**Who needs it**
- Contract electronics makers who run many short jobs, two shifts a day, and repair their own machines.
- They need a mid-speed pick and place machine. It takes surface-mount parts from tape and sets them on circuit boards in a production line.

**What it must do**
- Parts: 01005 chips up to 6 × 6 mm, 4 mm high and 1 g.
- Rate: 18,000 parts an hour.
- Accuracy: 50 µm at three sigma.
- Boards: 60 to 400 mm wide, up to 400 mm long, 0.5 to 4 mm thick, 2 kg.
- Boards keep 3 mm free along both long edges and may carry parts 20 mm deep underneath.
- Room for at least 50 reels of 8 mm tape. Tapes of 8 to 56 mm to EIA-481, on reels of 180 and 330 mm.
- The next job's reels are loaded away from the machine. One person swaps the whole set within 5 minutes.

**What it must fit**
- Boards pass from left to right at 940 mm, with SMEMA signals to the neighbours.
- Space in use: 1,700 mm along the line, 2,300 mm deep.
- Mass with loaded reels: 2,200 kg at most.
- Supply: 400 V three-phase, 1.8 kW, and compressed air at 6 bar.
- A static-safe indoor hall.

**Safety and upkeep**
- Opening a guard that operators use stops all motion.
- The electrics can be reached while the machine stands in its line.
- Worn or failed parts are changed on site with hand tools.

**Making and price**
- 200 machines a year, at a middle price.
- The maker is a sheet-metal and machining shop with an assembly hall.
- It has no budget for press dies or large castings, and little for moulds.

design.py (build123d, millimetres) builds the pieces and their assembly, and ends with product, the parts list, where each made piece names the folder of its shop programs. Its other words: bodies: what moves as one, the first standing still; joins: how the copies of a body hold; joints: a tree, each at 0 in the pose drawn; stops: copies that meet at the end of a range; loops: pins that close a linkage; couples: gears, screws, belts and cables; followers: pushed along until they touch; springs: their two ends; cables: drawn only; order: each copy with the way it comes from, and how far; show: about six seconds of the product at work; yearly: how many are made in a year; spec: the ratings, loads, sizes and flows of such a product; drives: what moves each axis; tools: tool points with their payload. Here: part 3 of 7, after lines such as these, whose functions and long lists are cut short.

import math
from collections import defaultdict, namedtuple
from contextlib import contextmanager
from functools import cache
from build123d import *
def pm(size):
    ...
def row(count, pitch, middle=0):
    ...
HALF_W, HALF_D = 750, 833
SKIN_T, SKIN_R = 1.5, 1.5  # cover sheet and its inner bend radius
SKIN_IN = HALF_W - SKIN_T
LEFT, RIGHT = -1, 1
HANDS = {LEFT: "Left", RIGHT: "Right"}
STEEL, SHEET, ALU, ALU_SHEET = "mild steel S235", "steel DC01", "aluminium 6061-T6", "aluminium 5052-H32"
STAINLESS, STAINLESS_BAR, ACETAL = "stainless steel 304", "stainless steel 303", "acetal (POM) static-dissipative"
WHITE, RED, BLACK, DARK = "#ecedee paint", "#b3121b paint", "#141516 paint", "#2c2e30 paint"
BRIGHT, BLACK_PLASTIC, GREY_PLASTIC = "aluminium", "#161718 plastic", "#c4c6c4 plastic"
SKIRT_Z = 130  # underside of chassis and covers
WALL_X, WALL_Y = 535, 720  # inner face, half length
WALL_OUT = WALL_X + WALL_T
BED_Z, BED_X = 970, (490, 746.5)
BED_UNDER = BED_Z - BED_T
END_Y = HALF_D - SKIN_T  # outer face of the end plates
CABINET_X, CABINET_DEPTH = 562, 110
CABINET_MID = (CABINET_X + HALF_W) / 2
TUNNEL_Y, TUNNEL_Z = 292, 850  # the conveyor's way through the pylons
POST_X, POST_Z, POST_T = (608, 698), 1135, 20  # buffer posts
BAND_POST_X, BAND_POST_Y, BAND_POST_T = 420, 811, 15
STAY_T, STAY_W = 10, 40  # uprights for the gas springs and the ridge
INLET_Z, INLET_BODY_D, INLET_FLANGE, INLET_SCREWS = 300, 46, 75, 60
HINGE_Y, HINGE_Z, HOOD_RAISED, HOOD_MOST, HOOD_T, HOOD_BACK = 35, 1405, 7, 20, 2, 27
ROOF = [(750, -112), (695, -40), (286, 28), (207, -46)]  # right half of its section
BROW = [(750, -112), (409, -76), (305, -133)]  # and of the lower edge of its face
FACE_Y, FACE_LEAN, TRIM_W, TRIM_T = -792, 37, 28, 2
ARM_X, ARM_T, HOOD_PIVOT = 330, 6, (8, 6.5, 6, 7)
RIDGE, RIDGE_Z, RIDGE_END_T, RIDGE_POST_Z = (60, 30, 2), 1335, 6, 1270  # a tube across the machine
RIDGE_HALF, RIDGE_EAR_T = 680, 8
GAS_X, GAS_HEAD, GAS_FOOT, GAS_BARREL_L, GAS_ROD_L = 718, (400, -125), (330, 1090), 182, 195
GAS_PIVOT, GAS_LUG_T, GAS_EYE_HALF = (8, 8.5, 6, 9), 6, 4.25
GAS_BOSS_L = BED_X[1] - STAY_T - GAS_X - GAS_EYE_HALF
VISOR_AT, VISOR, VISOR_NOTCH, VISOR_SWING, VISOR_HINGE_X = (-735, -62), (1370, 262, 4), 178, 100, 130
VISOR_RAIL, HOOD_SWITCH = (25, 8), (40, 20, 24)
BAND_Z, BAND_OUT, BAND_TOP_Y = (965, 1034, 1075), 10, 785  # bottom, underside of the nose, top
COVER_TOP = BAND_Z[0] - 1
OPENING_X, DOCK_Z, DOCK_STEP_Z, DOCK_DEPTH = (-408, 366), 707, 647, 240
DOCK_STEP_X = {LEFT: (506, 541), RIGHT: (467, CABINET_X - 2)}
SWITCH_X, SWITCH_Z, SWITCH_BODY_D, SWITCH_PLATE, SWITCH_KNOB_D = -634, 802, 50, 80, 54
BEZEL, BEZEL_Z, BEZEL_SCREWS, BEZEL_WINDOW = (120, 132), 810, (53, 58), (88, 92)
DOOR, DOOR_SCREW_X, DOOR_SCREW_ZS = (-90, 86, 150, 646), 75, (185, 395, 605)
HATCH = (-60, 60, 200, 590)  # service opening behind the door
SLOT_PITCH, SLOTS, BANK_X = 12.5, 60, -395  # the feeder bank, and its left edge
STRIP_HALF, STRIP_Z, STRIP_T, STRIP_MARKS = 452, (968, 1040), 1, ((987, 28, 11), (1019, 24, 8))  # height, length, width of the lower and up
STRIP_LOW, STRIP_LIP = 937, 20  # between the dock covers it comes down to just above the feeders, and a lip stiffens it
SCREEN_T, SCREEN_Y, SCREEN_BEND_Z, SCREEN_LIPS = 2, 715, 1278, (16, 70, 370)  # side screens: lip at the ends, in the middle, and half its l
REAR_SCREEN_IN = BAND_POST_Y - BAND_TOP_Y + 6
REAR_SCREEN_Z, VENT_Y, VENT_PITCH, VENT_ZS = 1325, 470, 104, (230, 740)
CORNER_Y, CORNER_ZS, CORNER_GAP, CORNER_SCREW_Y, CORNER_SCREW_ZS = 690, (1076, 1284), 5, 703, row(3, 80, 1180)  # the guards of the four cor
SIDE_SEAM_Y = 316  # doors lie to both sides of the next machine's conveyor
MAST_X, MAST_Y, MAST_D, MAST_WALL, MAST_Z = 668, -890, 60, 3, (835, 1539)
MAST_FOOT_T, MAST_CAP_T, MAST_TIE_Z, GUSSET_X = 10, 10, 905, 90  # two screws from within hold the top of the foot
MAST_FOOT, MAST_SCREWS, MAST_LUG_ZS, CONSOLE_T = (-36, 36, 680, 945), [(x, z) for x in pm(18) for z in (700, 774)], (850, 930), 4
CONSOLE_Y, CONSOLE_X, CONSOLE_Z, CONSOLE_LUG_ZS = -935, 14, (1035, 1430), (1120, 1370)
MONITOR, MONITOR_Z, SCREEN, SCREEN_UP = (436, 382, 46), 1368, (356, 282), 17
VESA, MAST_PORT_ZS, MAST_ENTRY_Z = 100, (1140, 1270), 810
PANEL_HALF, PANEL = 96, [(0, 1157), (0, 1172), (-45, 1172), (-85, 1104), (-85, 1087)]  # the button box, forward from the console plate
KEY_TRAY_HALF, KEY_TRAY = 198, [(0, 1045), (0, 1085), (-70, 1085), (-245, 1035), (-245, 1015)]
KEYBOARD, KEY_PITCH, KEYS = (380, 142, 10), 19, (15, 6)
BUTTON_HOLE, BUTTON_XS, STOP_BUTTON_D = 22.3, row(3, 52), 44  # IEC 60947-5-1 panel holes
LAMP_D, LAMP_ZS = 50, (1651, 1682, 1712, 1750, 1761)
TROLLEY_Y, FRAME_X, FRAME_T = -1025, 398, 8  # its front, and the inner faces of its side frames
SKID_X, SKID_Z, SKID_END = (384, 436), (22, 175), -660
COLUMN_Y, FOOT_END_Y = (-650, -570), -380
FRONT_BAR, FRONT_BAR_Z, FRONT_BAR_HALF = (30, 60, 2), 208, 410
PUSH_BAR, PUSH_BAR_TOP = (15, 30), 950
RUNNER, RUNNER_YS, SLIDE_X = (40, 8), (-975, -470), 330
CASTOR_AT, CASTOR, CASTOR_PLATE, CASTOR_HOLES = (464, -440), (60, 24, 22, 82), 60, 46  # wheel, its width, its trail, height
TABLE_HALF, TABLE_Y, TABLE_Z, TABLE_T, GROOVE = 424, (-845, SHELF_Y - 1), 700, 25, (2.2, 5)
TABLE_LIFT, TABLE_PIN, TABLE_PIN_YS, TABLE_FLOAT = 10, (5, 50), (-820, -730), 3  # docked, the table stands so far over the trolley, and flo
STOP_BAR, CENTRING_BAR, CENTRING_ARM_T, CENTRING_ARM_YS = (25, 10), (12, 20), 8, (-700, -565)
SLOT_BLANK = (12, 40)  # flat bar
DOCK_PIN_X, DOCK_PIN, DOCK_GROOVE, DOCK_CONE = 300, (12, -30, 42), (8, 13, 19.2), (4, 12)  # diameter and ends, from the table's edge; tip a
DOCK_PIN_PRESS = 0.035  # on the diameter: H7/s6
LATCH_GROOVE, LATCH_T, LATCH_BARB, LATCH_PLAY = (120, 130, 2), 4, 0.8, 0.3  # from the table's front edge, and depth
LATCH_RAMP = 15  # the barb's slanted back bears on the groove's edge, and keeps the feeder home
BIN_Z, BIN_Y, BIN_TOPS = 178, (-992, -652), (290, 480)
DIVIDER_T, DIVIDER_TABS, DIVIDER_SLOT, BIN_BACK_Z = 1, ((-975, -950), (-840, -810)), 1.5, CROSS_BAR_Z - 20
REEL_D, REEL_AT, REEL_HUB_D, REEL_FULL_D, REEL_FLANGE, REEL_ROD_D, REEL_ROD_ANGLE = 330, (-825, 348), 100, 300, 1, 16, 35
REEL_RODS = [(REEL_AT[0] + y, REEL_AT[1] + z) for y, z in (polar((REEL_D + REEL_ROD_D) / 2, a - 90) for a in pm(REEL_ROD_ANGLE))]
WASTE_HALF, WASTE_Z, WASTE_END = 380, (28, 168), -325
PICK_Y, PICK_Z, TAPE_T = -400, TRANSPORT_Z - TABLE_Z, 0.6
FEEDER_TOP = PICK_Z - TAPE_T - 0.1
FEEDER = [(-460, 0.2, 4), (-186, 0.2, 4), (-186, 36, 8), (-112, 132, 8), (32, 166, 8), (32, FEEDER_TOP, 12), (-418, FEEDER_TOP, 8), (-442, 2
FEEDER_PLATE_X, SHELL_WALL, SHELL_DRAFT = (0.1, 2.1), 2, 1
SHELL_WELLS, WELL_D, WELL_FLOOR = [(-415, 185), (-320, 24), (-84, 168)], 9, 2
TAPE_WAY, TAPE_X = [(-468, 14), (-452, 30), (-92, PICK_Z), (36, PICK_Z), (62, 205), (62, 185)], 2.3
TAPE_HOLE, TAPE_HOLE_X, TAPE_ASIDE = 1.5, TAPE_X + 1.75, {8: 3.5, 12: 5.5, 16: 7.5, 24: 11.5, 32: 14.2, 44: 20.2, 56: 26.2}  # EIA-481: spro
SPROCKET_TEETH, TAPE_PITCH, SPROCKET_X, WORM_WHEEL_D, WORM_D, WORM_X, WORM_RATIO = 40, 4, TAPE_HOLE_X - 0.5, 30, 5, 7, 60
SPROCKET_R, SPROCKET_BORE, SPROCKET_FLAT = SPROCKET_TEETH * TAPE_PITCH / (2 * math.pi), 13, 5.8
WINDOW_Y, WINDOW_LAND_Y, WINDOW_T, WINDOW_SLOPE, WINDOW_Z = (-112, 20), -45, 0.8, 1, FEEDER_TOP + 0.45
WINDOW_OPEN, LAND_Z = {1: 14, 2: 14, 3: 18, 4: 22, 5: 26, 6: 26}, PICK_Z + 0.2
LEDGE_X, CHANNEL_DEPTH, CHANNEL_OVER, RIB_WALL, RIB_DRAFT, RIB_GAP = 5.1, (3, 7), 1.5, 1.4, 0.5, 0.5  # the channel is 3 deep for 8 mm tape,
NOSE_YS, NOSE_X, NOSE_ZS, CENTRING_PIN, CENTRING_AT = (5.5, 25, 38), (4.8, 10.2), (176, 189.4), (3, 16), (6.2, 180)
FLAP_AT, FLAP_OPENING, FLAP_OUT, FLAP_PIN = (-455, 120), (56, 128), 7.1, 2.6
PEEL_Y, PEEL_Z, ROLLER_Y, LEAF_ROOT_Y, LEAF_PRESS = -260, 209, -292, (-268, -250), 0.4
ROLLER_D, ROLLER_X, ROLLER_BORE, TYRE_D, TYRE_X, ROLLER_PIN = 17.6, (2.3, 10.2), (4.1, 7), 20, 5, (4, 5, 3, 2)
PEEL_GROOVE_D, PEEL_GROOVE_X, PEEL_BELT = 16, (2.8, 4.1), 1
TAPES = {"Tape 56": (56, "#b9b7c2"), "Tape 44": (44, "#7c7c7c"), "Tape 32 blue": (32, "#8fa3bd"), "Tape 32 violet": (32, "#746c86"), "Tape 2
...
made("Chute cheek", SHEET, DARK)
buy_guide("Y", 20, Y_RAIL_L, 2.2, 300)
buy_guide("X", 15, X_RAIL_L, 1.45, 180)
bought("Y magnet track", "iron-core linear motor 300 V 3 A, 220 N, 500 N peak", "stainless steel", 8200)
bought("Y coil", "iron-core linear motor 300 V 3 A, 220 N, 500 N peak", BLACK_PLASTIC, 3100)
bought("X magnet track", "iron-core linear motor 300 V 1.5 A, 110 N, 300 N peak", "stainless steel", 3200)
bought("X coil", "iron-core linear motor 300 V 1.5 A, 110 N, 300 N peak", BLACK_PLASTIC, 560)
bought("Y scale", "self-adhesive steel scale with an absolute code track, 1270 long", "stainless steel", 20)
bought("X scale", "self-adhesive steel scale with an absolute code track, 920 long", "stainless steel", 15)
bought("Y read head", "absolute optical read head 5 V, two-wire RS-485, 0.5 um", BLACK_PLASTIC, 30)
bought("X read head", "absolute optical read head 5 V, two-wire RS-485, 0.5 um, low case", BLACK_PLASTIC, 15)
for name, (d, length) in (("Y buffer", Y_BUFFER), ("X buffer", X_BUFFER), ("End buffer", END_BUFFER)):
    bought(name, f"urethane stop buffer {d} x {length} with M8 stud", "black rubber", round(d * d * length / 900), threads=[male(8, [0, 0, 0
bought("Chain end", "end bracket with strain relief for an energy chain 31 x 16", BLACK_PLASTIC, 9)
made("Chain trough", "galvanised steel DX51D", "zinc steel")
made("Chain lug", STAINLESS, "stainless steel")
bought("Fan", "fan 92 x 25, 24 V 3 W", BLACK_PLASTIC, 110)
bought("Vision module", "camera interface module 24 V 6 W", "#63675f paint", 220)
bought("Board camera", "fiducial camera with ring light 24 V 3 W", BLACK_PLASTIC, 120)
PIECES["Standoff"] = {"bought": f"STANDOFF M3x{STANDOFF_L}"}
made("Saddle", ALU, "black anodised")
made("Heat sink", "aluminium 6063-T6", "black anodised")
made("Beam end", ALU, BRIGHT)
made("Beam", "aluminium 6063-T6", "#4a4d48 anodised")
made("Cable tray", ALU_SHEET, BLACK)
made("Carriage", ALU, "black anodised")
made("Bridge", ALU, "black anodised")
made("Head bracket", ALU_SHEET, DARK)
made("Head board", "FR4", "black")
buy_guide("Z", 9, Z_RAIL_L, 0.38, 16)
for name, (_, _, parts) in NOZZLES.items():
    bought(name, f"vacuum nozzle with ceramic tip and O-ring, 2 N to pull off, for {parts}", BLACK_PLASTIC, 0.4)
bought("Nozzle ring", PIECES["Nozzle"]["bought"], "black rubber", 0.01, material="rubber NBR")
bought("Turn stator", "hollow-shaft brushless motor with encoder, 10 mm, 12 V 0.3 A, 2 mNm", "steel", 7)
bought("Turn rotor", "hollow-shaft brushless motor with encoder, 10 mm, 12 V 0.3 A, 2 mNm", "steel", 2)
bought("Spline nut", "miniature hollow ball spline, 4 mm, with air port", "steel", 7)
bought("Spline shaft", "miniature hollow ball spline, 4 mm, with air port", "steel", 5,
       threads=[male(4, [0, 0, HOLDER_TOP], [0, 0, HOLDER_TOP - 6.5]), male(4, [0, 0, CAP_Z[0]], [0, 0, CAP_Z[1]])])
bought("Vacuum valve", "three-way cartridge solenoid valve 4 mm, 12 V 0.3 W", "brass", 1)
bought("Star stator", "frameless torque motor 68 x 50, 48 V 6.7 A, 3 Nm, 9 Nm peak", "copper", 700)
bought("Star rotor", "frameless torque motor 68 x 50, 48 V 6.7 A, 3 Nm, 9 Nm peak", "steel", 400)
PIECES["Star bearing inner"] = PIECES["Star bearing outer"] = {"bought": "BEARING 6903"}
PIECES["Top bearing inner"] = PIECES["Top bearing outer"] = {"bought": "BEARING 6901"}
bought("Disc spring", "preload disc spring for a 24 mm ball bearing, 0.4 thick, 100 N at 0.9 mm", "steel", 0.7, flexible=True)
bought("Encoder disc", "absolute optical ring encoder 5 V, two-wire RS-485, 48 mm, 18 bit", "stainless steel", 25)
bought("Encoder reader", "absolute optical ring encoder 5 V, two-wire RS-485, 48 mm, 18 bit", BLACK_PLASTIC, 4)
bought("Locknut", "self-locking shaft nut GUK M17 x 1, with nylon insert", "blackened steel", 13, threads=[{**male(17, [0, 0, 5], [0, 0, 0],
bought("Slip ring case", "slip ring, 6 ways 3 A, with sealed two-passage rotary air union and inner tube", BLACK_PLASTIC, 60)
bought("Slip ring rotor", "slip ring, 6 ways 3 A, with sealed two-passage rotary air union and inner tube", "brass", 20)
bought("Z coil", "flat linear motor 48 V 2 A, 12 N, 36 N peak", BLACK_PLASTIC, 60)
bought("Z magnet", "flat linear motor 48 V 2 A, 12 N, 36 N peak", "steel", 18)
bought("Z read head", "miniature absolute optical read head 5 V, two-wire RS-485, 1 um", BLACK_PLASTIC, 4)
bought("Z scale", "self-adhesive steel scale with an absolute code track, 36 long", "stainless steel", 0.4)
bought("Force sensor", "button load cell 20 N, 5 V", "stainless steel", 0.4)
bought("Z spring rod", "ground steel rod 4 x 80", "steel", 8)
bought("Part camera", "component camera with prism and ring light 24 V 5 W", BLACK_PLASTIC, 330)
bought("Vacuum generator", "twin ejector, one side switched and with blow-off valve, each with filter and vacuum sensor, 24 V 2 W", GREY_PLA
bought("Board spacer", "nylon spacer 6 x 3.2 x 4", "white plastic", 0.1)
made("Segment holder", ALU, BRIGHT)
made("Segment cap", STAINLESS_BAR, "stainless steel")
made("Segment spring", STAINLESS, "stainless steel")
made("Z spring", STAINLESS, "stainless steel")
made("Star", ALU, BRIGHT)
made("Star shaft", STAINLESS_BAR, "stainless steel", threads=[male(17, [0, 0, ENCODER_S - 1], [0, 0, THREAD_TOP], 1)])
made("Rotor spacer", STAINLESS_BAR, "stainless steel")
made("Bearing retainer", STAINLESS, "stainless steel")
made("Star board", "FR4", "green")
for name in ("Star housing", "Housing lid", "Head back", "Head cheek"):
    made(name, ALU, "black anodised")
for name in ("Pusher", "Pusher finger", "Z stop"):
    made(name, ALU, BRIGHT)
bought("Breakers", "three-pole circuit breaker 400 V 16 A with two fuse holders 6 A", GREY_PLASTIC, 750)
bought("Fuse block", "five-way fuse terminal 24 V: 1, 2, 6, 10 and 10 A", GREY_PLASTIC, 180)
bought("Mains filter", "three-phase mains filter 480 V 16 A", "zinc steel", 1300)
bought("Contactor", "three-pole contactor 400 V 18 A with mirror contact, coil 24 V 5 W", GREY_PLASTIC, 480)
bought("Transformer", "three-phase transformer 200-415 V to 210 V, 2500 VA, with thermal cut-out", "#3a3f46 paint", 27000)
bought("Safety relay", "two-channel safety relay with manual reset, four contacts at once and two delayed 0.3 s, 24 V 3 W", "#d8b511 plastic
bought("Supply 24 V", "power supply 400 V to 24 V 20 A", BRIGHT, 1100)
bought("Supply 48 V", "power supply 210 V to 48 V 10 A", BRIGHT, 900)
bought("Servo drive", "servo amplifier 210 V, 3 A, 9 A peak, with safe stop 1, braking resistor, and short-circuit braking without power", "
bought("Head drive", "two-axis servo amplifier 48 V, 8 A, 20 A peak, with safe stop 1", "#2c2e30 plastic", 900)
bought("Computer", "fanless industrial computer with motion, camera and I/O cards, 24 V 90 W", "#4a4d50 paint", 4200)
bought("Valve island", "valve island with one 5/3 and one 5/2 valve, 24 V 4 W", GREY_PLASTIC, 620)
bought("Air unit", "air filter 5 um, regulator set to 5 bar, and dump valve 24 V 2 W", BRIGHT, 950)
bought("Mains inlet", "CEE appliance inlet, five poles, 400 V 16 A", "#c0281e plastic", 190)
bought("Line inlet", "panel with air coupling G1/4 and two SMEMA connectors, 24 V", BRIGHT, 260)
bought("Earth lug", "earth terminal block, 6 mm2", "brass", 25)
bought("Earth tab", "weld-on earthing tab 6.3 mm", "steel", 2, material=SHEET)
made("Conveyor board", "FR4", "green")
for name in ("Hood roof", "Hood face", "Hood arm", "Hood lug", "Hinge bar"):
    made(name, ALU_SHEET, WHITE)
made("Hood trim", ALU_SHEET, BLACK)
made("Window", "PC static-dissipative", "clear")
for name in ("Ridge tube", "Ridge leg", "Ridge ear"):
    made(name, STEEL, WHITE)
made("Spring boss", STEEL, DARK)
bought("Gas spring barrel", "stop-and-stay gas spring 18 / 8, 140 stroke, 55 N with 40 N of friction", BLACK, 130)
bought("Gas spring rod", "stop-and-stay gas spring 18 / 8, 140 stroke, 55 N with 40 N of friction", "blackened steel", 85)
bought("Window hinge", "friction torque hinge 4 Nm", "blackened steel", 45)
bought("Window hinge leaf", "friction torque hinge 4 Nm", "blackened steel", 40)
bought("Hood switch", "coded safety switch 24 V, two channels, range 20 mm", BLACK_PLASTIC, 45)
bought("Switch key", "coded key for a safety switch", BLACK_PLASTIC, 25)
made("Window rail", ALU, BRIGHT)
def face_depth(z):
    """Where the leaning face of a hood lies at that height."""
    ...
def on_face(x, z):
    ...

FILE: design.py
def roof_under(x):
    """Height of the roof's underside."""
    (x0, z0), (x1, z1) = next((a, b) for a, b in zip(ROOF, ROOF[1:]) if b[0] <= x <= a[0])
    rise = (z1 - z0) / (x1 - x0)
    return z0 + (x - x0) * rise - HOOD_T * math.hypot(1, rise)


@cache
def make_hood_roof():
    """One folded sheet. The front edge of each facet is cut to meet the leaning face."""
    corners = [Vector(x, 0, z) for x, z in both_ways(*ROOF)]
    land = 5  # the edge is square where it crosses a bend
    rises = [[(b - a).normalized().Z for b in corners[max(k - 1, 0):k + 2] if b != a] for k, a in enumerate(corners)]
    fronts = [face_depth(c.Z + land * max(0, *rise)) for c, rise in zip(corners, rises)]
    with BuildPart() as roof:
        pad(FRONT, folded(HOOD_T, HOOD_T, *[(c.X, c.Z) for c in corners]), FACE_Y - 5, HOOD_BACK)
        for k, (a, b) in enumerate(zip(corners, corners[1:])):
            along, length = (b - a).normalized(), (b - a).length
            facet = Plane(a, x_dir=along, z_dir=along.cross(Y))
            edge = [(-1.5, fronts[k]), (land, fronts[k]), (length - land, fronts[k + 1]), (length + 1.5, fronts[k + 1])]
            extrude(facet * outline(*edge, (length + 1.5, FACE_Y - 9), (-1.5, FACE_Y - 9)), amount=2 * HOOD_T, both=True, mode=Mode.SUBTRACT)
    return roof.part


@cache
def make_hood_face():
    top, bottom = [on_face(*p) for p in ROOF[1:]], [on_face(*p) for p in BROW]
    with BuildPart() as face:
        pad(PLAN, outline(*both_ways(*bottom[::-1], *top)), 0, HOOD_T)
    return face.part


@cache
def make_hood_trim():
    """The black grip under the face."""
    edge = [on_face(*p) for p in BROW]
    (x0, v0), (x1, v1) = edge[:2]
    below = [(x0 - 95, v0 + 95 * (v1 - v0) / (x0 - x1) - TRIM_W), *[(x, v - TRIM_W) for x, v in edge[1:]]]
    with BuildPart() as trim:
        pad(PLAN, outline(*both_ways(*below[::-1], (x0 - 6, v0 - 4), (x0 - 6, v0 - 1), (x0 - 25, v0 + 16), *[(x, v + 16) for x, v in edge[1:]])), -TRIM_T, 0)
    return trim.part


@cache
def make_hood_arm():
    top = roof_under(ARM_X + ARM_T / 2)
    with BuildPart() as arm:
        pad(SIDE, outline((14, top), (face_depth(top), top), (face_depth(top - 15), top - 15), (-60, -18), (14, -18, 14)), *pm(ARM_T / 2))
        holes("Hood arm")
    return arm.part


@cache
def make_hood_lug():
    """Takes the head of a gas spring."""
    x0, x1 = GAS_X - GAS_EYE_HALF - 45, GAS_X - GAS_EYE_HALF
    knee = ROOF[1][0] - 2
    with BuildPart() as lug:
        pad(FRONT, outline((x0, roof_under(x0)), (knee - 2, roof_under(knee - 2)), (knee + 4, roof_under(knee + 4)), (x1, roof_under(x1)), (x1, GAS_HEAD[1] - 12), (x1 - 22, GAS_HEAD[1] - 12)), *pm(GAS_LUG_T))
        holes("Hood lug")
    return lug.part


@cache
def make_hinge_bar():
    with BuildPart() as bar:
        pad(PLAN, rect(*pm(VISOR_HINGE_X + 55), 0, 45, 3), -ARM_T, 0)
        holes("Hinge bar")
    return bar.part


@cache
def make_window():
    """Its lower corners clear the buffer posts and the hood switch."""
    w, h, t = VISOR
    with BuildPart() as pane:
        pad(PLAN, outline(*both_ways((w / 2, 8, 10), (w / 2, VISOR_NOTCH, 10), (POST_X[0] - 5, VISOR_NOTCH, 10), (POST_X[0] - 5, h, 10))), -8 - t, -8)
        holes("Window")
    return pane.part


@cache
def make_window_rail():
    """Keeps the folded window from sagging."""
    with BuildPart() as rail:
        block(pm(VISOR[0] / 2 - 10), pm(VISOR_RAIL[0] / 2), (-VISOR_RAIL[1], 0))
        holes("Window rail")
    return rail.part


@cache
def make_window_hinge():
    """The fixed leaf and the pin of a flag hinge; its axis is X."""
    with BuildPart() as hinge:
        pad(SIDE, discs(10), -40, 0)
        block((-40, 0), (0, 34), (4, 8))
        pad(SIDE, discs(5), 0, 42)
        pad(SIDE, discs(8), 40.1, 42)
        holes("Window hinge")
    return hinge.part


@cache
def make_window_hinge_leaf():
    with BuildPart() as leaf:
        pad(SIDE, discs(10), 0.05, 40.05)
        block((0.05, 40.05), (0, 34), (-8, -4))
        cut(SIDE, discs(5.02), 0, 41)
        holes("Window hinge leaf")
    return leaf.part


@cache
def make_ridge_tube():
    w, h, t = RIDGE
    with BuildPart() as tube:
        pad(SIDE, rect(*pm(w / 2), -h, 0, 2 * t), *pm(RIDGE_HALF))
        cut(SIDE, rect(*pm(w / 2 - t), t - h, -t, t), *pm(RIDGE_HALF))
        holes("Ridge tube")
    return tube.part


@cache
def make_ridge_leg():
    """Leads from an end of the ridge tube down to its post, inside the side screen."""
    x, t = BED_X[1] - STAY_T, RIDGE_END_T
    with BuildPart() as leg:
        pad(FRONT, folded(t, 1.5 * t, (x, RIDGE_POST_Z - 110), (x, RIDGE_POST_Z - 40), (RIDGE_HALF + t, RIDGE_Z - 48), (RIDGE_HALF + t, RIDGE_Z + 3)), *pm(STAY_W))
        holes("Ridge leg")
    return leg.part


@cache
def make_ridge_ear():
    z = HINGE_Z - RIDGE_Z
    with BuildPart() as ear:
        pad(SIDE, outline(*both_ways((RIDGE[0] / 2 - 5, 0), (HINGE_Y + 11, z - 25), (HINGE_Y + 11, z + 11, 10), (HINGE_Y - 11, z + 11, 10), (HINGE_Y - 11, z - 14, 5))), *pm(RIDGE_EAR_T / 2))
        holes("Ridge ear")
    return ear.part


@cache
def make_spring_boss():
    with BuildPart() as boss:
        ring(0, 16, 0, GAS_BOSS_L)
        holes("Spring boss")
    return boss.part


@cache
def make_gas_spring_barrel():
    """Its eye is the origin; the rod leaves downward."""
    with BuildPart() as barrel:
        spin((0, -8), (3, -8), (3, -16), (9, -18), (9, -GAS_BARREL_L), (4.03, -GAS_BARREL_L), (4.03, -GAS_ROOM[1]), (7.5, -GAS_ROOM[1]), (7.5, -GAS_ROOM[0]), (0, -GAS_ROOM[0]))
        pad(SIDE, discs(18), *pm(4))
        cut(SIDE, discs(GAS_PIVOT[0] + 0.06), *pm(4))
    return barrel.part


@cache
def make_gas_spring_rod():
    with BuildPart() as rod:
        spin((0, 7), (3, 7), (3, 11), (4, 12), (4, GAS_ROD_L - 6), (7.47, GAS_ROD_L - 6), (7.47, GAS_ROD_L), (0, GAS_ROD_L))
        pad(SIDE, discs(18), *pm(4))
        cut(SIDE, discs(GAS_PIVOT[0] + 0.06), *pm(4))
    return rod.part


# ---- Covers
for name in ("Left cabinet", "Right cabinet", "Rear cabinet", "Left dock cover", "Right dock cover", "Service door", "Switch bezel", "Side panel", "Side door", "Rear panel", "Rear screen", "Rear corner", "Slot backing"):
    made(name, SHEET, WHITE)
made("Side screen", SHEET, "#d4d6cf paint")
for hand in HANDS.values():
    made(f"{hand} corner pane", "PC static-dissipative", "clear")
for name in ("Front band", "Rear band", "Side band"):
    made(name, SHEET, RED)
made("Slot strip", SHEET, BLACK)
bought("Cabinet fan", "filter fan 92 x 25 with threaded inserts, 24 V 3 W", BLACK_PLASTIC, 130)
bought("Main switch", "lockable three-pole main switch 400 V 25 A", BLACK_PLASTIC, 260)
bought("Main switch knob", "lockable three-pole main switch 400 V 25 A", "#e0500f plastic", 30)


@cache
def make_cabinet(piece):
    """A corner cover; its face is y = 0."""
    half = (HALF_W - CABINET_X) / 2
    with BuildPart() as cabinet:
        pad(PLAN, folded(SKIN_T, SKIN_R, (-half, CABINET_DEPTH), (-half, 0), (half, 0), (half, CABINET_DEPTH)), SKIRT_Z, COVER_TOP)
        if piece == "Left cabinet":
            cut(FRONT, windows(*BEZEL_WINDOW, 3, [(SWITCH_X + CABINET_MID, BEZEL_Z - 4)]), 0, SKIN_T)
        if piece == "Right cabinet":
            cut(FRONT, rect(*HATCH, 10), 0, SKIN_T)
        if piece == "Rear cabinet":
            cut(FRONT, discs(INLET_BODY_D + 2, (0, INLET_Z)), 0, SKIN_T)
        holes(piece)
    return cabinet.part


@cache
def make_service_door():
    with BuildPart() as door:
        pad(FRONT, rect(*DOOR, 3), -SKIN_T, 0)
        holes("Service door")
    return door.part


@cache
def make_switch_bezel():
    with BuildPart() as bezel:
        pad(FRONT, windows(*BEZEL, 4, [(0, 0)]), -SKIN_T, 0)
        cut(FRONT, windows(*BEZEL_WINDOW, 3, [(0, -4)]), -SKIN_T, 0)
        holes("Switch bezel")
    return bezel.part


@cache
def make_main_switch():
    with BuildPart() as switch:
        pad(FRONT, windows(SWITCH_PLATE, SWITCH_PLATE, 4, [(0, 0)]), -4, 0)
        pad(FRONT, discs(SWITCH_BODY_D), 0, 75)
        cut(FRONT, discs(8.06), -4, 20)
        cut(FRONT, discs(14), 10, 20)
        holes("Main switch")
    return switch.part


@cache
def make_main_switch_knob():
    r = SWITCH_KNOB_D / 2
    with BuildPart() as knob:
        spin((0, 19.95), (6.9, 19.95), (6.9, 10.05), (4, 10.05), (4, -4.2), (r, -4.2), (r - 2, -16), (0, -16), about=Axis.Y)
        pad(FRONT, outline(*both_ways((4, -r - 8, 3), (8, 0), (7, r - 4, 5))), -34, -10)
    return knob.part


@cache
def make_dock_cover(side):
    """Beside the feeders: a face with a step, and a wall that runs back along the opening."""
    inner, outer = OPENING_X[side == RIGHT], side * (CABINET_X - 2)
    corners = [(outer, 0), (inner, 0), (inner, DOCK_DEPTH)]
    with BuildPart() as cover:
        pad(PLAN, folded(SKIN_T, SKIN_R, *corners[::-side]), DOCK_Z, COVER_TOP)
        pad(FRONT, rect(*[side * x for x in DOCK_STEP_X[side]], DOCK_STEP_Z, DOCK_Z), 0, SKIN_T)
        holes(f"{HANDS[side]} dock cover")
    return cover.part


@cache
def make_band(piece):
    """The red band across an end; its face is y = 0, and its nose stands out over the feeders."""
    z0, z1, z2 = BAND_Z
    with BuildPart() as band:
        pad(SIDE, folded(SKIN_T, SKIN_R, (HALF_D - BAND_TOP_Y, z2), (2, z2), (-BAND_OUT, z2 - 12), (-BAND_OUT, z1), (0, z1 - BAND_OUT), (0, z0)), *pm(HALF_W))
        if piece == "Front band":
            block(OPENING_X, (-BAND_OUT, 5), (z0, z1 + 2), Mode.SUBTRACT)
        holes(piece)
    return band.part


@cache
def make_side_band():
    with BuildPart() as band:
        pad(SIDE, rect(*pm(END_Y - 0.5), BAND_Z[0], BAND_Z[2] - 2, 3), 0, SKIN_T)
        holes("Side band")
    return band.part


@cache
def make_slot_strip(piece):
    """A black comb in front of a white backing marks the sixty slots in two rows."""
    with BuildPart() as strip:
        pad(FRONT, rect(*pm(STRIP_HALF), STRIP_Z[0] + 3, STRIP_Z[1], 2), 0, STRIP_T)
        lip = [(STRIP_LIP, STRIP_LOW)] if piece == "Slot backing" else []
        pad(SIDE, folded(STRIP_T, STRIP_T, (0, STRIP_Z[0] + 5), (0, STRIP_LOW), *lip), OPENING_X[0] + 2, OPENING_X[1] - 2)
        if piece == "Slot strip":
            for k, (z, length, width) in enumerate(STRIP_MARKS):
                cut(FRONT, windows(width, length, 0, [(BANK_X + (slot + 0.5) * SLOT_PITCH, z + 1) for slot in range(k, SLOTS, 2)]), 0, STRIP_T)
        holes(piece)
    return strip.part


@cache
def make_side_panel():
    """Closes the middle of a pylon."""
    with BuildPart() as panel:
        pad(SIDE, rect(*pm(SIDE_SEAM_Y - 1), SKIRT_Z, COVER_TOP, 3), 0, SKIN_T)
        cut(SIDE, rect(*pm(TUNNEL_Y - 10), TUNNEL_Z + 8, BED_UNDER, 8), 0, SKIN_T)
        holes("Side panel")
    return panel.part


@cache
def make_side_door():
    """Breakers, fuses, supplies, amplifiers and computer lie behind these four, and are reached with the machine in its line."""
    with BuildPart() as door:
        pad(SIDE, rect(SIDE_SEAM_Y + 1, HALF_D - CABINET_DEPTH - 2, SKIRT_Z, COVER_TOP, 3), 0, SKIN_T)
        for z in VENT_ZS:
            cut(SIDE, slots(90, 6, [(VENT_Y + v, z + w) for v in pm(VENT_PITCH / 2) for w in row(5, 15)]), 0, SKIN_T)
        holes("Side door")
    return door.part


@cache
def make_corner_pane(side):
    """Clear, and bent hot: it carries the plane of the shut window round to the side screen. Its coordinates are the window's."""
    (w, h, t), lean = VISOR, math.radians(VISOR_SWING - 90)
    face, x, edge, notch = -8 - t, SKIN_IN + t, w / 2 + CORNER_GAP, VISOR_NOTCH + CORNER_GAP

    def in_window(y, z):
        dy, dz = y - VISOR_AT[0] + HINGE_Y, z - VISOR_AT[1] - HINGE_Z
        return -dy * math.sin(lean) - dz * math.cos(lean), dy * math.cos(lean) - dz * math.sin(lean)

    low, high = (in_window(-CORNER_Y, z) for z in CORNER_ZS)
    bend = face + 3 * t + 2
    foot, top = (round(v + (n - bend) * math.tan(lean)) + margin for (v, n), margin in ((low, -1), (high, 1)))
    with BuildPart() as pane:
        pad(FRONT, folded(t, 2 * t, *[(side * POST_X[0], face), (side * x, face), (side * x, low[1] + 1)][::side]), 5, foot)
        cut(PLAN, outline(*[(side * u, *rest) for u, *rest in ((POST_X[0] - 1, 0), (edge, 0), (edge, notch, 5), (POST_X[0] - 1, notch))]), face, face + t)
        cut(PLAN, outline(*[(side * u, v) for u, v in ((edge + 10, 4), (x + 1, 4), (x + 1, top), (x - 3 * t - 2, top))]), face, bend)
        cut(SIDE, outline((0, bend), (top, bend), high, low, (foot, bend), (foot + 1, bend), (foot + 1, low[1] + 2), (0, low[1] + 2)), side * SKIN_IN, side * x)
        holes(f"{HANDS[side]} corner pane")
    return pane.part


@cache
def make_rear_corner():
    """Joins a side screen to the rear screen."""
    y = BAND_POST_Y - REAR_SCREEN_IN + SKIN_T + 0.5
    with BuildPart() as corner:
        pad(PLAN, folded(SKIN_T, SKIN_R, (HALF_W, CORNER_Y), (HALF_W, y), (HALF_W - 40, y)), *pm((CORNER_ZS[1] - CORNER_ZS[0]) / 2))
        holes("Rear corner")
    return corner.part


@cache
def make_side_screen():
    """Side wall of the work room; its top leans in under the hoods."""
    short, tall, half = SCREEN_LIPS
    (x0, z0), (x1, z1) = ROOF[:2]
    lean = Vector(x1 - x0, z1 - z0).normalized()
    slope = Plane((0, 0, SCREEN_BEND_Z), x_dir=(lean.X, 0, lean.Y), z_dir=(-lean.Y, 0, lean.X))
    with BuildPart() as screen:
        pad(FRONT, folded(SCREEN_T, SCREEN_T, (0, BED_UNDER + 1), (0, SCREEN_BEND_Z), (lean.X * tall, SCREEN_BEND_Z + lean.Y * tall)), *pm(SCREEN_Y))
        for end in (-1, 1):
            extrude(slope * rect(short, tall + 1, end * half, end * (SCREEN_Y + 1)), amount=2 * SCREEN_T, both=True, mode=Mode.SUBTRACT)
        holes("Side screen")
    return screen.part


@cache
def make_rear_panel():
    with BuildPart() as panel:
        pad(SIDE, folded(SKIN_T, SKIN_R, (HALF_D - WALL_Y - 4, BED_UNDER - 2), (0, BED_UNDER - 2), (0, SKIRT_Z + 22)), *pm(WALL_OUT))
        holes("Rear panel")
    return panel.part


@cache
def make_rear_screen():
    """The white wall behind the gantry: it is set forward, to stand under the rear hood."""
    with BuildPart() as screen:
        pad(SIDE, folded(SKIN_T, SKIN_R, (0, BED_Z + 4), (0, BAND_Z[2] - 30), (-REAR_SCREEN_IN, BAND_Z[2] - 30), (-REAR_SCREEN_IN, REAR_SCREEN_Z)), *pm(735))
        for side in HANDS:
            cut(FRONT, outline((side * 735, SCREEN_BEND_Z), (side * 735, REAR_SCREEN_Z), (side * 695, REAR_SCREEN_Z)), -REAR_SCREEN_IN - SKIN_T, -REAR_SCREEN_IN)
        holes("Rear screen")
    return screen.part


# ---- Console
for name in ("Mast", "Mast foot", "Mast foot lug", "Mast lug", "Mast cap", "Console plate", "Tray gusset"):
    made(name, STEEL, WHITE)
for name in ("Button panel", "Button cheek", "Keyboard tray"):
    made(name, SHEET, "#dedfdc paint")
bought("Monitor", "17 inch touch monitor 24 V 25 W, VESA 100", "#bdbebb paint", 4200)
bought("Monitor glass", "17 inch touch monitor 24 V 25 W, VESA 100", "#f4f8ee plastic", 600)
bought("Keyboard", "compact USB keyboard with touch pad, 5 V", "#e2e2d8 plastic", 450)
bought("Stop button", "emergency stop button 22 mm, two break contacts, 24 V", "#e02a1c plastic", 55)
bought("Stop collar", "emergency stop button 22 mm, two break contacts, 24 V", "#e8b81c plastic", 8)
bought("Push button", "push button 22 mm with square bezel, 24 V", BLACK_PLASTIC, 30)
bought("Button nut", "ring nut M22 x 1.5", BLACK_PLASTIC, 2, threads=[{**male(22, [0, 0, 5], [0, 0, 0], 1.5), "male": False}])
for name in ("Stop button", "Push button"):
    PIECES[name]["threads"] = [male(22, [0, 0, 0], [0, 0, -10], 1.5)]
LAMP_TIERS = {"Lamp base": "#dcdcda plastic", "Green lamp": "#7fdc9c plastic", "Amber lamp": "#f0c010 plastic", "Red lamp": "#e02028 plastic", "Lamp cap": "#dcdcda plastic"}
for name, finish in LAMP_TIERS.items():
    bought(name, "three-tier LED signal tower 50 mm, 24 V 3 W", finish, 45)
PIECES["Lamp base"]["threads"] = [male(10, [0, 0, 0], [0, 0, -12])]


@cache
def make_mast():
    with BuildPart() as mast:
        ring(MAST_D - 2 * MAST_WALL, MAST_D, *MAST_Z)
        holes("Mast")
    return mast.part


@cache
def make_mast_lug(reach):
    """A ring round the mast, with a straight edge that a plate is welded to."""
    half = MAST_D / 2 + 5
    with BuildPart() as lug:
        pad(PLAN, outline(*both_ways((half, reach), (half, -half, half - 1))), 0, CONSOLE_T)
        cut(PLAN, discs(MAST_D + 0.3), 0, CONSOLE_T)
    return lug.part


@cache
def make_mast_foot():
    with BuildPart() as foot:
        pad(FRONT, rect(*MAST_FOOT, 5), -MAST_FOOT_T, 0)
        holes("Mast foot")
    return foot.part


@cache
def make_mast_cap():
    with BuildPart() as cap:
        ring(0, MAST_D - 2, 0, MAST_CAP_T)
        holes("Mast cap")
    return cap.part


@cache
def make_console_plate():
    z0, z1 = CONSOLE_Z
    with BuildPart() as plate:
        pad(FRONT, outline(*both_ways((PANEL_HALF + 5, z0, 4), (PANEL_HALF + 5, PANEL[1][1] + 5), (65, PANEL[1][1] + 60), (65, z1, 8))), 0, CONSOLE_T)
        cut(FRONT, discs(30, *[(-CONSOLE_X, z) for z in MAST_PORT_ZS]), 0, CONSOLE_T)
        holes("Console plate")
    return plate.part


@cache
def make_button_panel():
    with BuildPart() as panel:
        pad(SIDE, folded(SKIN_T, SKIN_R, *PANEL), *pm(PANEL_HALF))
        holes("Button panel")
    return panel.part


@cache
def make_button_cheek():
    with BuildPart() as cheek:
        pad(SIDE, outline(*PANEL[1:], (0, PANEL[-1][1])), *pm(SKIN_T / 2))
    return cheek.part


@cache
def make_keyboard_tray():
    with BuildPart() as tray:
        pad(SIDE, folded(SKIN_T, SKIN_R, *KEY_TRAY), *pm(KEY_TRAY_HALF))
        holes("Keyboard tray")
    return tray.part


@cache
def make_tray_gusset():
    (_, low), (_, top), (knee, _), (nose, nose_z) = KEY_TRAY[:4]
    fall, end = (top - nose_z) / (knee - nose), nose + 10
    under = top - fall * (knee - end) - SKIN_T * math.hypot(1, fall)
    with BuildPart() as gusset:
        pad(SIDE, outline((-SKIN_T, low), (-SKIN_T, top - 5), (-5, top - SKIN_T), (knee + 2, top - SKIN_T), (knee - 2, under + fall * (knee - 2 - end)), (end, under), (end, under - 10)), *pm(CONSOLE_T / 2))
    return gusset.part


@cache
def make_monitor():
    w, h, depth = MONITOR
    with BuildPart() as monitor:
        pad(FRONT, windows(w, h, 4, [(0, 0)]), -depth, -14)
        pad(FRONT, windows(w - 70, h - 70, 12, [(0, 0)]), -14, 0)
        cut(FRONT, windows(*SCREEN, 0, [(0, SCREEN_UP)]), -depth, 6 - depth)
        holes("Monitor")
    return monitor.part


@cache
def make_monitor_glass():
    with BuildPart() as glass:
        pad(FRONT, windows(*SCREEN, 0, [(0, SCREEN_UP)]), 3 - MONITOR[2], 6 - MONITOR[2])
    return glass.part


@cache
def make_keyboard():
    w, depth, h = KEYBOARD
    with BuildPart() as keyboard:
        pad(PLAN, windows(w, depth, 6, [(0, 0)]), 0, h)
        pad(PLAN, windows(KEY_PITCH - 3, KEY_PITCH - 3, 0, [(x, y) for x in row(KEYS[0], KEY_PITCH, -38) for y in row(KEYS[1], KEY_PITCH)]), h, h + 3)
        cut(PLAN, windows(62, 56, 4, [(w / 2 - 42, 22)]), h - 1, h)
        pad(PLAN, windows(29, 16, 0, [(w / 2 - 42 + x, -26) for x in pm(16)]), h, h + 2)
        holes("Keyboard")
    return keyboard.part


@cache
def make_stop_button():
    r = STOP_BUTTON_D / 2
    with BuildPart() as button:
        spin((0, -30), (9.5, -30), (9.5, -10), (11, -10), (11, 2), (14, 2), (14, 12), (r, 16), (r, 24), (r - 8, 30), (0, 31))
    return button.part


@cache
def make_push_button():
    with BuildPart() as button:
        spin((0, -26), (9.5, -26), (9.5, -10), (11, -10), (11, 0), (0, 0))
        pad(PLAN, windows(34, 34, 4, [(0, 0)]), 0, 7)
        pad(PLAN, windows(22, 22, 3, [(0, 0)]), 7, 9)
    return button.part


@cache
def make_lamp_tier(piece):
    heights = [MAST_Z[1] + MAST_CAP_T, *LAMP_ZS]
    k = list(LAMP_TIERS).index(piece)
    with BuildPart() as tier:
        ring(0, LAMP_D, 0, heights[k + 1] - heights[k])
        if k == 0:
            ring(0, 10, -12, 0)
    return tier.part


# ---- Trolley and feeders
for name in ("Side frame", "Front bar", "Push bar", "Cross bar", "Runner", "Slide rail", "Castor plate"):
    made(name, STEEL, "#e2e3e3 paint")
for hand in HANDS.values():
    made(f"{hand} skid cover", SHEET, "#e2e3e3 paint")
for name in ("Reel bin", "Waste box", "Waste box front"):
    made(name, SHEET, BLACK)
made("Reel rod", ALU, "#3a3c3e anodised")
made("Feeder table", ALU, BRIGHT)
made("Stop bar", ALU, BRIGHT)
made("Slot blank", ALU, BRIGHT)
made("Centring bar", STEEL, "blackened steel")
made("Centring arm", STEEL, "blackened steel")
made("Reel divider", ALU_SHEET, BRIGHT)
made("Nose block", "brass C360", "brass")
made("Peel pulley", ALU, BRIGHT)
made("Peel roller", ACETAL, BLACK_PLASTIC)
made("Feeder plate", STAINLESS, "stainless steel")
made("Peel leaf", STAINLESS, "stainless steel", flexible=True)  # half hard
made("Sprocket", STAINLESS, "stainless steel")
made("Sprocket axle", STAINLESS_BAR, "stainless steel")
made("Feeder board", "FR4", "green")
made("Dock pin", STAINLESS_BAR, "stainless steel")
PIECES["Rivet"] = {"bought": "RIVET 4x3"}
PIECES["Feeder bearing inner"] = PIECES["Feeder bearing outer"] = {"bought": "BEARING 684"}
bought("Wheel", "polyamide wheel 100 x 18, plain bore 10", GREY_PLASTIC, 150)
bought("Castor", "swivel castor with top plate, polyamide wheel 60 x 24, 100 kg", "zinc steel", 320)
bought("Table plug", "docking plug: 24 V 10 A, CAN, and two bridged pairs for the stop circuit", BRIGHT, 260)
bought("Dock socket", "floating docking socket: 24 V 10 A, CAN, and two pairs for the stop circuit", BLACK_PLASTIC, 110)
bought("Dock lock", "solenoid locking bolt, shut by its spring, 24 V 8 W, 15 N, 4 mm stroke", "zinc steel", 190)
bought("Dock bolt", "solenoid locking bolt, shut by its spring, 24 V 8 W, 15 N, 4 mm stroke", "steel", 18)
bought("Peel tyre", "urethane sleeve 17.2 x 20 x 5", "#b8860b rubber", 0.5, material="rubber")
bought("Peel belt", "endless urethane belt 1 x 1", "#b8860b rubber", 0.2, material="rubber")

bought("Feeder coupler", "contactless power and data strip for 60 slots, 24 V 100 W", BLACK_PLASTIC, 420)
bought("Feeder motor", "flat DC motor with encoder, 12 V 0.5 A, 6 mNm", "steel", 14)
bought("Feeder motor shaft", "flat DC motor with encoder, 12 V 0.5 A, 6 mNm", "steel", 2)
bought("Worm", "worm reducer set, module 0.5, 60 to 1", "steel", 1)
bought("Worm wheel", "worm reducer set, module 0.5, 60 to 1", "brass", 20)
bought("Feeder pickup", "self-adhesive inductive pickup for power and data, 12 V 1 A", BLACK_PLASTIC, 4)
bought("Board pad", "insulating double-sided foam tape 80 x 22", BLACK_PLASTIC, 1)
for slots_taken, width in KEYPAD_W.items():
    made(f"Foil flap {slots_taken}", "PA12", "#1c1d1e plastic")
    made(f"Tape window {slots_taken}", STAINLESS, "stainless steel", flexible=True)  # half hard
    bought(f"Keypad {width}", f"lit membrane keypad {width} x 36, 3.3 V", "#dfe3c8 plastic", 2)
for _, name in SHELLS.values():
    made(f"Feeder shell {name}", "ABS static-dissipative", "#1c1d1e plastic")
for name, (width, colour) in TAPES.items():
    bought(name, f"parts in {width} mm carrier tape, EIA-481", colour + " plastic", 28 * width, prop=True)
    bought(f"Reel {width}", f"reel 330 mm for {width} mm tape, EIA-481", "#55585c plastic", 190 + width, prop=True)


@cache
def make_side_frame():
    """A foot for a wheel and a castor, a horn for the front bar, a column, and an arm for the table."""
    front, horn, top = TROLLEY_Y + 4, TROLLEY_Y + FRONT_BAR[0], TABLE_Z - TABLE_T - TABLE_LIFT
    low, deck_z, (c0, c1) = SKID_Z[0] - 2, SKID_Z[1] - SKIN_T, COLUMN_Y
    with BuildPart() as frame:
        pad(SIDE, outline((front, low), (FOOT_END_Y, low), (FOOT_END_Y, 90, 20), (c1, deck_z, 30), (c1, top), (TABLE_Y[0] + 5, top), (TABLE_Y[0] + 5, top - 28, 8), (c0, top - 90, 30),
                          (c0, deck_z, 8), (horn + 30, deck_z, 8), (horn + 30, FRONT_BAR_Z + 30, 8), (horn, FRONT_BAR_Z + 30), (horn, deck_z), (front, deck_z)), *pm(FRAME_T / 2))
        holes("Side frame")
    return frame.part


@cache
def make_tube(size, half):
    w, h, t = size
    with BuildPart() as tube:
        pad(SIDE, windows(w, h, 2 * t, [(0, 0)]), *pm(half))
        cut(SIDE, windows(w - 2 * t, h - 2 * t, t, [(0, 0)]), *pm(half))
    return tube.part


@cache
def make_push_bar():
    """Stands at an end of the front bar, beside the feeders' way out."""
    w, depth = PUSH_BAR
    with BuildPart() as bar:
        pad(PLAN, rect(0, w, *pm(depth / 2), 4), FRONT_BAR_Z - FRONT_BAR[1] / 2, PUSH_BAR_TOP)
    return bar.part


@cache
def make_runner():
    with BuildPart() as runner:
        block(pm(FRAME_X), pm(RUNNER[0] / 2), (-RUNNER[1], 0))
    return runner.part


@cache
def make_slide_rail():
    """Lies flush between the runners, and carries the waste box as it is drawn out."""
    with BuildPart() as rail:
        block(pm(RUNNER[0] / 2), pm((RUNNER_YS[1] - RUNNER_YS[0] - RUNNER[0]) / 2), (-RUNNER[1], 0))
    return rail.part


@cache
def make_castor_plate():
    half = CASTOR_PLATE / 2 + 3
    with BuildPart() as plate:
        pad(PLAN, outline((FRAME_X + FRAME_T - CASTOR_AT[0], -half), (half, -half, 6), (half, half, 6), (FRAME_X + FRAME_T - CASTOR_AT[0], half)), 0, FRAME_T)
        holes("Castor plate")
    return plate.part


@cache
def make_castor():
    d, w, trail, h = CASTOR
    with BuildPart() as castor:
        pad(PLAN, windows(CASTOR_PLATE, CASTOR_PLATE, 6, [(0, 0)]), -3, 0)
        pad(PLAN, discs(44), -14, -3)
        pad(SIDE, outline((16, -14), (-18, -14), (-trail - 9, d / 2 - h - 8, 5), (-trail + 9, d / 2 - h - 8, 5)), *pm(w / 2 + 3))
        pad(SIDE, discs(d, (-trail, d / 2 - h)), *pm(w / 2))
        holes("Castor")
    return castor.part


@cache
def make_skid_cover(side):
    """Hides a front wheel: a top, with an outer side and a nose folded down from it."""
    (x0, x1), (z0, z1) = SKID_X, SKID_Z
    with BuildPart() as cover:
        pad(FRONT, folded(SKIN_T, SKIN_R, *[(side * x1, z0), (side * x1, z1), (side * x0, z1)][::side]), 3.5, SKID_END - TROLLEY_Y)
        pad(SIDE, folded(SKIN_T, SKIN_R, (20, z1), (0, z1), (0, z0)), side * x0, side * (x1 - 3.5))
        block((side * x0, side * (FRAME_X + FRAME_T + 1)), (FRONT_BAR[0] - 1, FRONT_BAR[0] + 40), (z1 - SKIN_T, z1), Mode.SUBTRACT)
        holes(f"{HANDS[side]} skid cover")
    return cover.part


@cache
def make_reel_bin():
    (y0, y1), (low, high) = BIN_Y, BIN_TOPS
    with BuildPart() as tray:
        pad(FRONT, folded(SKIN_T, SKIN_R, (-FRAME_X, high), (-FRAME_X, BIN_Z), (FRAME_X, BIN_Z), (FRAME_X, high)), y0, y1 - 3.5)
        pad(SIDE, folded(SKIN_T, SKIN_R, (y1 - 20, BIN_Z), (y1, BIN_Z), (y1, BIN_BACK_Z)), *pm(FRAME_X - 3.5))
        cut(SIDE, outline((y0, low), (REEL_AT[0], high), (y0, high)), *pm(FRAME_X))
        xs = [BANK_X + k * SLOT_PITCH for k in range(1, SLOTS + 1)]  # a divider fits at every slot
        for a, b in DIVIDER_TABS:
            cut(PLAN, windows(DIVIDER_SLOT, b - a + 1, 0, [(x, (a + b) / 2) for x in xs]), BIN_Z, BIN_Z + SKIN_T)
        cut(FRONT, windows(DIVIDER_SLOT, 40, 0, [(x, BIN_BACK_Z) for x in xs]), y1 - SKIN_T, y1)
        holes("Reel bin")
    return tray.part


@cache
def make_reel_divider():
    """Keeps the reels upright, and the small ones too, which run on the floor between the rods. It drops into three slots of the bin."""
    floor, front, back, gap = BIN_Z + SKIN_T, BIN_Y[0] + 7, BIN_Y[1] - SKIN_T - 0.5, REEL_ROD_D + 1
    with BuildPart() as divider:
        pad(SIDE, outline((front, floor), (back - 4, floor), (back, floor + 4), (back, BIN_BACK_Z - 19.5), (back + 7, BIN_BACK_Z - 19.5), (back + 7, BIN_BACK_Z - 2, 3),
                          (REEL_AT[0], BIN_BACK_Z - 2, 40), (front, BIN_TOPS[0] - 10, 20)), *pm(DIVIDER_T / 2))
        for tab in DIVIDER_TABS:
            block(pm(DIVIDER_T / 2), tab, (BIN_Z - 3, floor))
        for y, z in REEL_RODS:
            cut(SIDE, slots(60 + gap, gap, [(y, z - 30)], 90), *pm(DIVIDER_T / 2))
    return divider.part


@cache
def make_reel_rod():
    with BuildPart() as rod:
        ring(0, REEL_ROD_D, *pm(FRAME_X - SKIN_T), Axis.X)
        holes("Reel rod")
    return rod.part


@cache
def make_waste_box():
    (z0, z1), depth = WASTE_Z, WASTE_END - TROLLEY_Y - 6
    with BuildPart() as box:
        pad(FRONT, folded(SKIN_T, SKIN_R, (-WASTE_HALF + 2, z1 - 2), (-WASTE_HALF + 2, z0), (WASTE_HALF - 2, z0), (WASTE_HALF - 2, z1 - 2)), 3.5, depth - 3.5)
        pad(SIDE, folded(SKIN_T, SKIN_R, (0, z1 - 2), (0, z0), (depth, z0), (depth, z1 - 45)), *pm(WASTE_HALF - 5.5))
        cut(SIDE, outline((depth - 200, z1), (depth - 100, z1 - 45), (depth, z1 - 45), (depth, z1)), *pm(WASTE_HALF))
        cut(FRONT, slots(92, 26, [(0, 120)]), 0, SKIN_T)
        holes("Waste box")
    return box.part


@cache
def make_waste_box_front():
    with BuildPart() as front:
        pad(FRONT, rect(*pm(WASTE_HALF), WASTE_Z[0] - 4, WASTE_Z[1] + 2, 3), -SKIN_T, 0)
        cut(FRONT, slots(92, 26, [(0, 120)]), -SKIN_T, 0)  # grip
        holes("Waste box front")
    return front.part


@cache
def make_feeder_table():
    """Sixty grooves guide the feeders; their latches catch in a groove across its underside."""
    w, depth = GROOVE
    with BuildPart() as table:
        block(pm(TABLE_HALF), TABLE_Y, (-TABLE_T, 0))
        cut(PLAN, windows(w, TABLE_Y[1] - TABLE_Y[0], 0, [(BANK_X + sum(FEEDER_PLATE_X) / 2 + k * SLOT_PITCH, sum(TABLE_Y) / 2) for k in range(SLOTS)]), -depth, 0)
        block(pm(TABLE_HALF), [TABLE_Y[0] + y for y in LATCH_GROOVE[:2]], (-TABLE_T, LATCH_GROOVE[2] - TABLE_T), Mode.SUBTRACT)
        holes("Feeder table")
    return table.part


@cache
def make_stop_bar():
    """Holds the feeders' tongues down."""
    with BuildPart() as bar:
        block((BANK_X, BANK_X + SLOTS * SLOT_PITCH), (0, STOP_BAR[0]), (0, STOP_BAR[1]))
        holes("Stop bar")
    return bar.part


@cache
def make_slot_blank():
    """Fills an empty slot, as high as a feeder, and keeps hands out."""
    w, depth = SLOT_BLANK
    with BuildPart() as blank:
        block(pm(w / 2), pm(depth / 2), (0, FEEDER_TOP))
        holes("Slot blank")
    return blank.part


@cache
def make_centring_bar():
    """Each feeder's nose stops against it, with its pin in a reamed hole. Its mitred ends lead it in between the dock covers."""
    (depth, h), half = CENTRING_BAR, SLOTS * SLOT_PITCH / 2 + CENTRING_ARM_T + 0.5
    with BuildPart() as bar:
        pad(PLAN, outline(*both_ways((half, 0), (half - depth, depth))), *pm(h / 2))
        holes("Centring bar")
    return bar.part


@cache
def make_centring_arm():
    (y0, y1), y, z, half = CENTRING_ARM_YS, PICK_Y + NOSE_YS[2], CENTRING_AT[1], CENTRING_BAR[1] / 2
    with BuildPart() as arm:
        pad(SIDE, outline((y0, 0), (y1, 0), (y - 25, z - half, 20), (y, z - half), (y, z + half), (y1, z + half, 40), (y0, 50, 20)), *pm(CENTRING_ARM_T / 2))
        holes("Centring arm")
    return arm.part


@cache
def make_dock_pin():
    """Its cone finds the hole in the shelf from 6 mm aside, and the lock's bolt rises into its groove."""
    (d, y0, y1), (neck, g0, g1), (tip, cone) = DOCK_PIN, DOCK_GROOVE, DOCK_CONE
    r = (d + DOCK_PIN_PRESS) / 2
    with BuildPart() as pin:
        spin((0, y0), (r - 0.5, y0), (r, y0 + 1), (r, g0), (neck / 2, g0), (neck / 2, g1), (r, g1), (r, y1 - cone), (tip / 2, y1), (0, y1), about=Axis.Y)
    return pin.part


@cache
def make_feeder_plate():
    """Carries the drives. Its tongue runs in the table's groove. A jaw reaches under the table: a sprung latch with a finger tab, over a bar that limits its bend."""
    rear, nose, low = FEEDER[0][0], FEEDER[1][0], 0.1 - GROOVE[1]
    post, catch = TABLE_Y[0] - PICK_Y - 0.5, TABLE_Y[0] - PICK_Y + LATCH_GROOVE[0] - 0.03
    top, ramp = -TABLE_T - LATCH_PLAY, math.tan(math.radians(LATCH_RAMP))
    under, barb = top - LATCH_T, LATCH_BARB - TABLE_T
    jaw = [(rear, under - 12, 4), (catch - 4, under - 12, 2), (catch - 4, under - 2, 0.9), (post + 2, under - 2, 0.9), (post + 2, under, 0.9), (catch + 1, under, 2), (catch + 1, under - 24, 3),
           (catch + 9, under - 24, 3), (catch + 9, top - 1), (catch + 2, barb), (catch + LATCH_BARB * ramp, barb), (catch - LATCH_PLAY * ramp, top), (post, top)]
    land = [(y, WINDOW_Z - y * math.tan(math.radians(WINDOW_SLOPE))) for y in (WINDOW_LAND_Y, WINDOW_Y[0])]
    with BuildPart() as plate:
        pad(SIDE, outline(*jaw, (post, low), (nose + 22, low, 1), (nose + 22, -0.1, 1), (nose, -0.1), *FEEDER[2:]), *FEEDER_PLATE_X)
        pad(SIDE, outline((WINDOW_Y[0], FEEDER_TOP - 1), (WINDOW_LAND_Y, FEEDER_TOP - 1), *land), *FEEDER_PLATE_X)
        block(FEEDER_PLATE_X, LEAF_ROOT_Y, (FEEDER_TOP - 1, LAND_Z))  # land for the peel leaf
        block(FEEDER_PLATE_X, (NOSE_YS[1], NOSE_YS[2] - 0.5), (NOSE_ZS[0], NOSE_ZS[1] + 1))  # seat of the nose block
        cut(SIDE, discs(FLAP_PIN + 0.4, FLAP_AT), *FEEDER_PLATE_X)
        holes("Feeder plate")
    return plate.part


@cache
def make_nose_block():
    """Holds the centring pin, and is the bearing for the free end of the worm's shaft."""
    (y0, y1, y2), (x1, x2), x0 = NOSE_YS, NOSE_X, FEEDER_PLATE_X[1]
    with BuildPart() as nose:
        pad(PLAN, outline((x1, y0), (x2, y0), (x2, y2), (x0, y2), (x0, y1), (x1, y1, 2.5)), *NOSE_ZS)
        holes("Nose block")
    return nose.part


@cache
def make_tape_window(taken):
    """Holds the tape on the sprocket. The cover foil is drawn back over the rear edge of its slot, and the nozzle goes in there."""
    x0, x1 = FEEDER_PLATE_X[0], taken * SLOT_PITCH - 0.1
    with BuildPart() as window:
        pad(PLAN, rect(x0, x1, *WINDOW_Y, 1), 0, WINDOW_T)
        cut(PLAN, rect(SPROCKET_X - 0.5, x1 + 1, *pm(WINDOW_OPEN[taken] / 2), 0.5), 0, WINDOW_T)
    return window.part


@cache
def make_peel_leaf():
    """Presses the cover foil on the peel roller; its tip turns the foil down into the bin."""
    (y0, y1), x0, x1 = LEAF_ROOT_Y, FEEDER_PLATE_X[0], ROLLER_X[1] - 0.2
    with BuildPart() as leaf:
        pad(SIDE, folded(WINDOW_T, WINDOW_T, (ROLLER_Y - 16, -7), (ROLLER_Y - 8, 0), (y1, 0)), x0, x1)
        cut(PLAN, rect(x0 - 2, TYRE_X, ROLLER_Y - 20, y0, 1), -10, WINDOW_T)
    return leaf.part


@cache
def make_peel_wheel(is_roller):
    """The pulley, on the flat of the peel drive's hub, or the longer roller, which the belt turns."""
    (g0, g1), x0, r, root = PEEL_GROOVE_X, ROLLER_X[0], ROLLER_D / 2, PEEL_GROOVE_D / 2
    end = ROLLER_X[1] if is_roller else SPROCKET_X + 1
    with BuildPart() as wheel:
        spin((0, x0), (r, x0), (r, g0), (root, g0), (root, g1), (r, g1), (r, end), (0, end), about=Axis.X)
        if is_roller:
            cut(SIDE, discs(ROLLER_BORE[0]), x0, end)
            cut(SIDE, discs(ROLLER_BORE[1]), FEEDER_PLATE_X[1] + ROLLER_PIN[1] - 0.1, end)
        else:
            cut(SIDE, discs(SPROCKET_BORE) & rect(-r, r, -r, SPROCKET_FLAT), x0, end)
    return wheel.part


@cache
def make_foil_flap(taken):
    """Hangs shut by its weight over the opening of the foil bin, on two trunnions."""
    x0, x1, drop = FEEDER_PLATE_X[1] + 0.3, taken * SLOT_PITCH - SHELL_WALL - 0.4, FLAP_AT[1] - FLAP_OPENING[0] + 6
    inner = 2 - FLAP_OUT
    with BuildPart() as flap:
        pad(SIDE, outline((-1, 2.5), (-FLAP_OUT, -2), (-FLAP_OUT, 3 - drop), (-FLAP_OUT - 3, 2 - drop), (-FLAP_OUT - 3, -drop), (inner, -drop), (inner, -6), (1, -2.5)), x0, x1)
        pad(SIDE, discs(6), x0, x1)
        pad(SIDE, discs(FLAP_PIN), x0 - 2, x1 + 2)
    return flap.part


def flap_swing(taken):
    """The flap opens until its face meets the upper edge of the opening."""
    draft = (taken * SLOT_PITCH - SHELL_WALL - 0.4 - FEEDER_PLATE_X[1]) * math.tan(math.radians(SHELL_DRAFT))
    back, up = FLAP_AT[0] - FEEDER[0][0] - draft, FLAP_OPENING[1] - FLAP_AT[1] - draft
    return math.floor(math.degrees(math.atan2(up, back) + math.acos(FLAP_OUT / math.hypot(back, up))))


def taper(sketch, start, end, mode=Mode.ADD, draft=SHELL_DRAFT):
    """Extrudes along X with the mould's draft."""
    face = (Pos(start, 0, 0) * (Plane.YZ * sketch)).face()
    extrude(face, amount=abs(end - start), dir=X * (1 if end > start else -1), taper=draft, mode=mode)


def feeder_outline(width):
    """The shell's outline: over the nose it is sunk by the depth of the pockets' channel."""
    low, (exit_y, _) = FEEDER_TOP - CHANNEL_DEPTH[width > 8], TAPE_WAY[2]
    return outline(*FEEDER[:5], (FEEDER[5][0], low, 8), (exit_y, low, 3), (exit_y - 12, FEEDER_TOP, 3), *FEEDER[6:])


def far_ledge(width):
    """Where the ledge under the tape's far edge begins."""
    return 2 * (TAPE_HOLE_X + TAPE_ASIDE[width]) - LEDGE_X - 0.15


def tape_channel(width, wall=0):
    """The tape's way from the funnel at the rear to the top, or with a wall the outside of its two ribs. The upper rib ends short of the top, to spare the mould a thin wedge."""
    start, end = (Vector(*p) for p in TAPE_WAY[1:3])
    along = (end - start).normalized()
    up = Z.cross(along)
    floor, roof = up * -(CHANNEL_DEPTH[width > 8] + TAPE_T + wall), up * (CHANNEL_OVER + wall)
    throat, short, past = start + along * 8, end - along * 50, end + along * 30
    mouth = (past, short, short + roof) if wall else (past + roof,)
    return outline(*[(p.X, p.Y) for p in (throat + floor + Vector(-24, -24), throat + floor, past + floor, *mouth, throat + roof, throat + roof + Vector(-24, 4))])


@cache
def make_feeder_hull(width):
    """The outside of a feeder's shell, with the wells for its screws and the two ledges that the tape's edges run on."""
    x0, x1, low = FEEDER_PLATE_X[1], SHELLS[width][0] * SLOT_PITCH - 0.1, FEEDER_TOP - CHANNEL_DEPTH[width > 8]
    top = FEEDER_TOP + (far_ledge(width) - x0) * math.tan(math.radians(SHELL_DRAFT))
    with BuildPart() as hull:
        taper(feeder_outline(width), x0, x1)
        taper(outline((TAPE_WAY[2][0] + 2, low - 8), (FEEDER[5][0] - 0.5, low - 8), (FEEDER[5][0] - 0.5, FEEDER_TOP, 6), (TAPE_WAY[2][0] + 2, FEEDER_TOP)), x0, LEDGE_X)
        taper(outline(*both_ways((11, low - 4), (11, low), (5, top))), x0, far_ledge(width) + SHELL_WALL)
        for spot in SHELL_WELLS:
            taper(discs(WELL_D, spot), x0 + WELL_FLOOR, x1, Mode.SUBTRACT, -SHELL_DRAFT)
    return hull.part
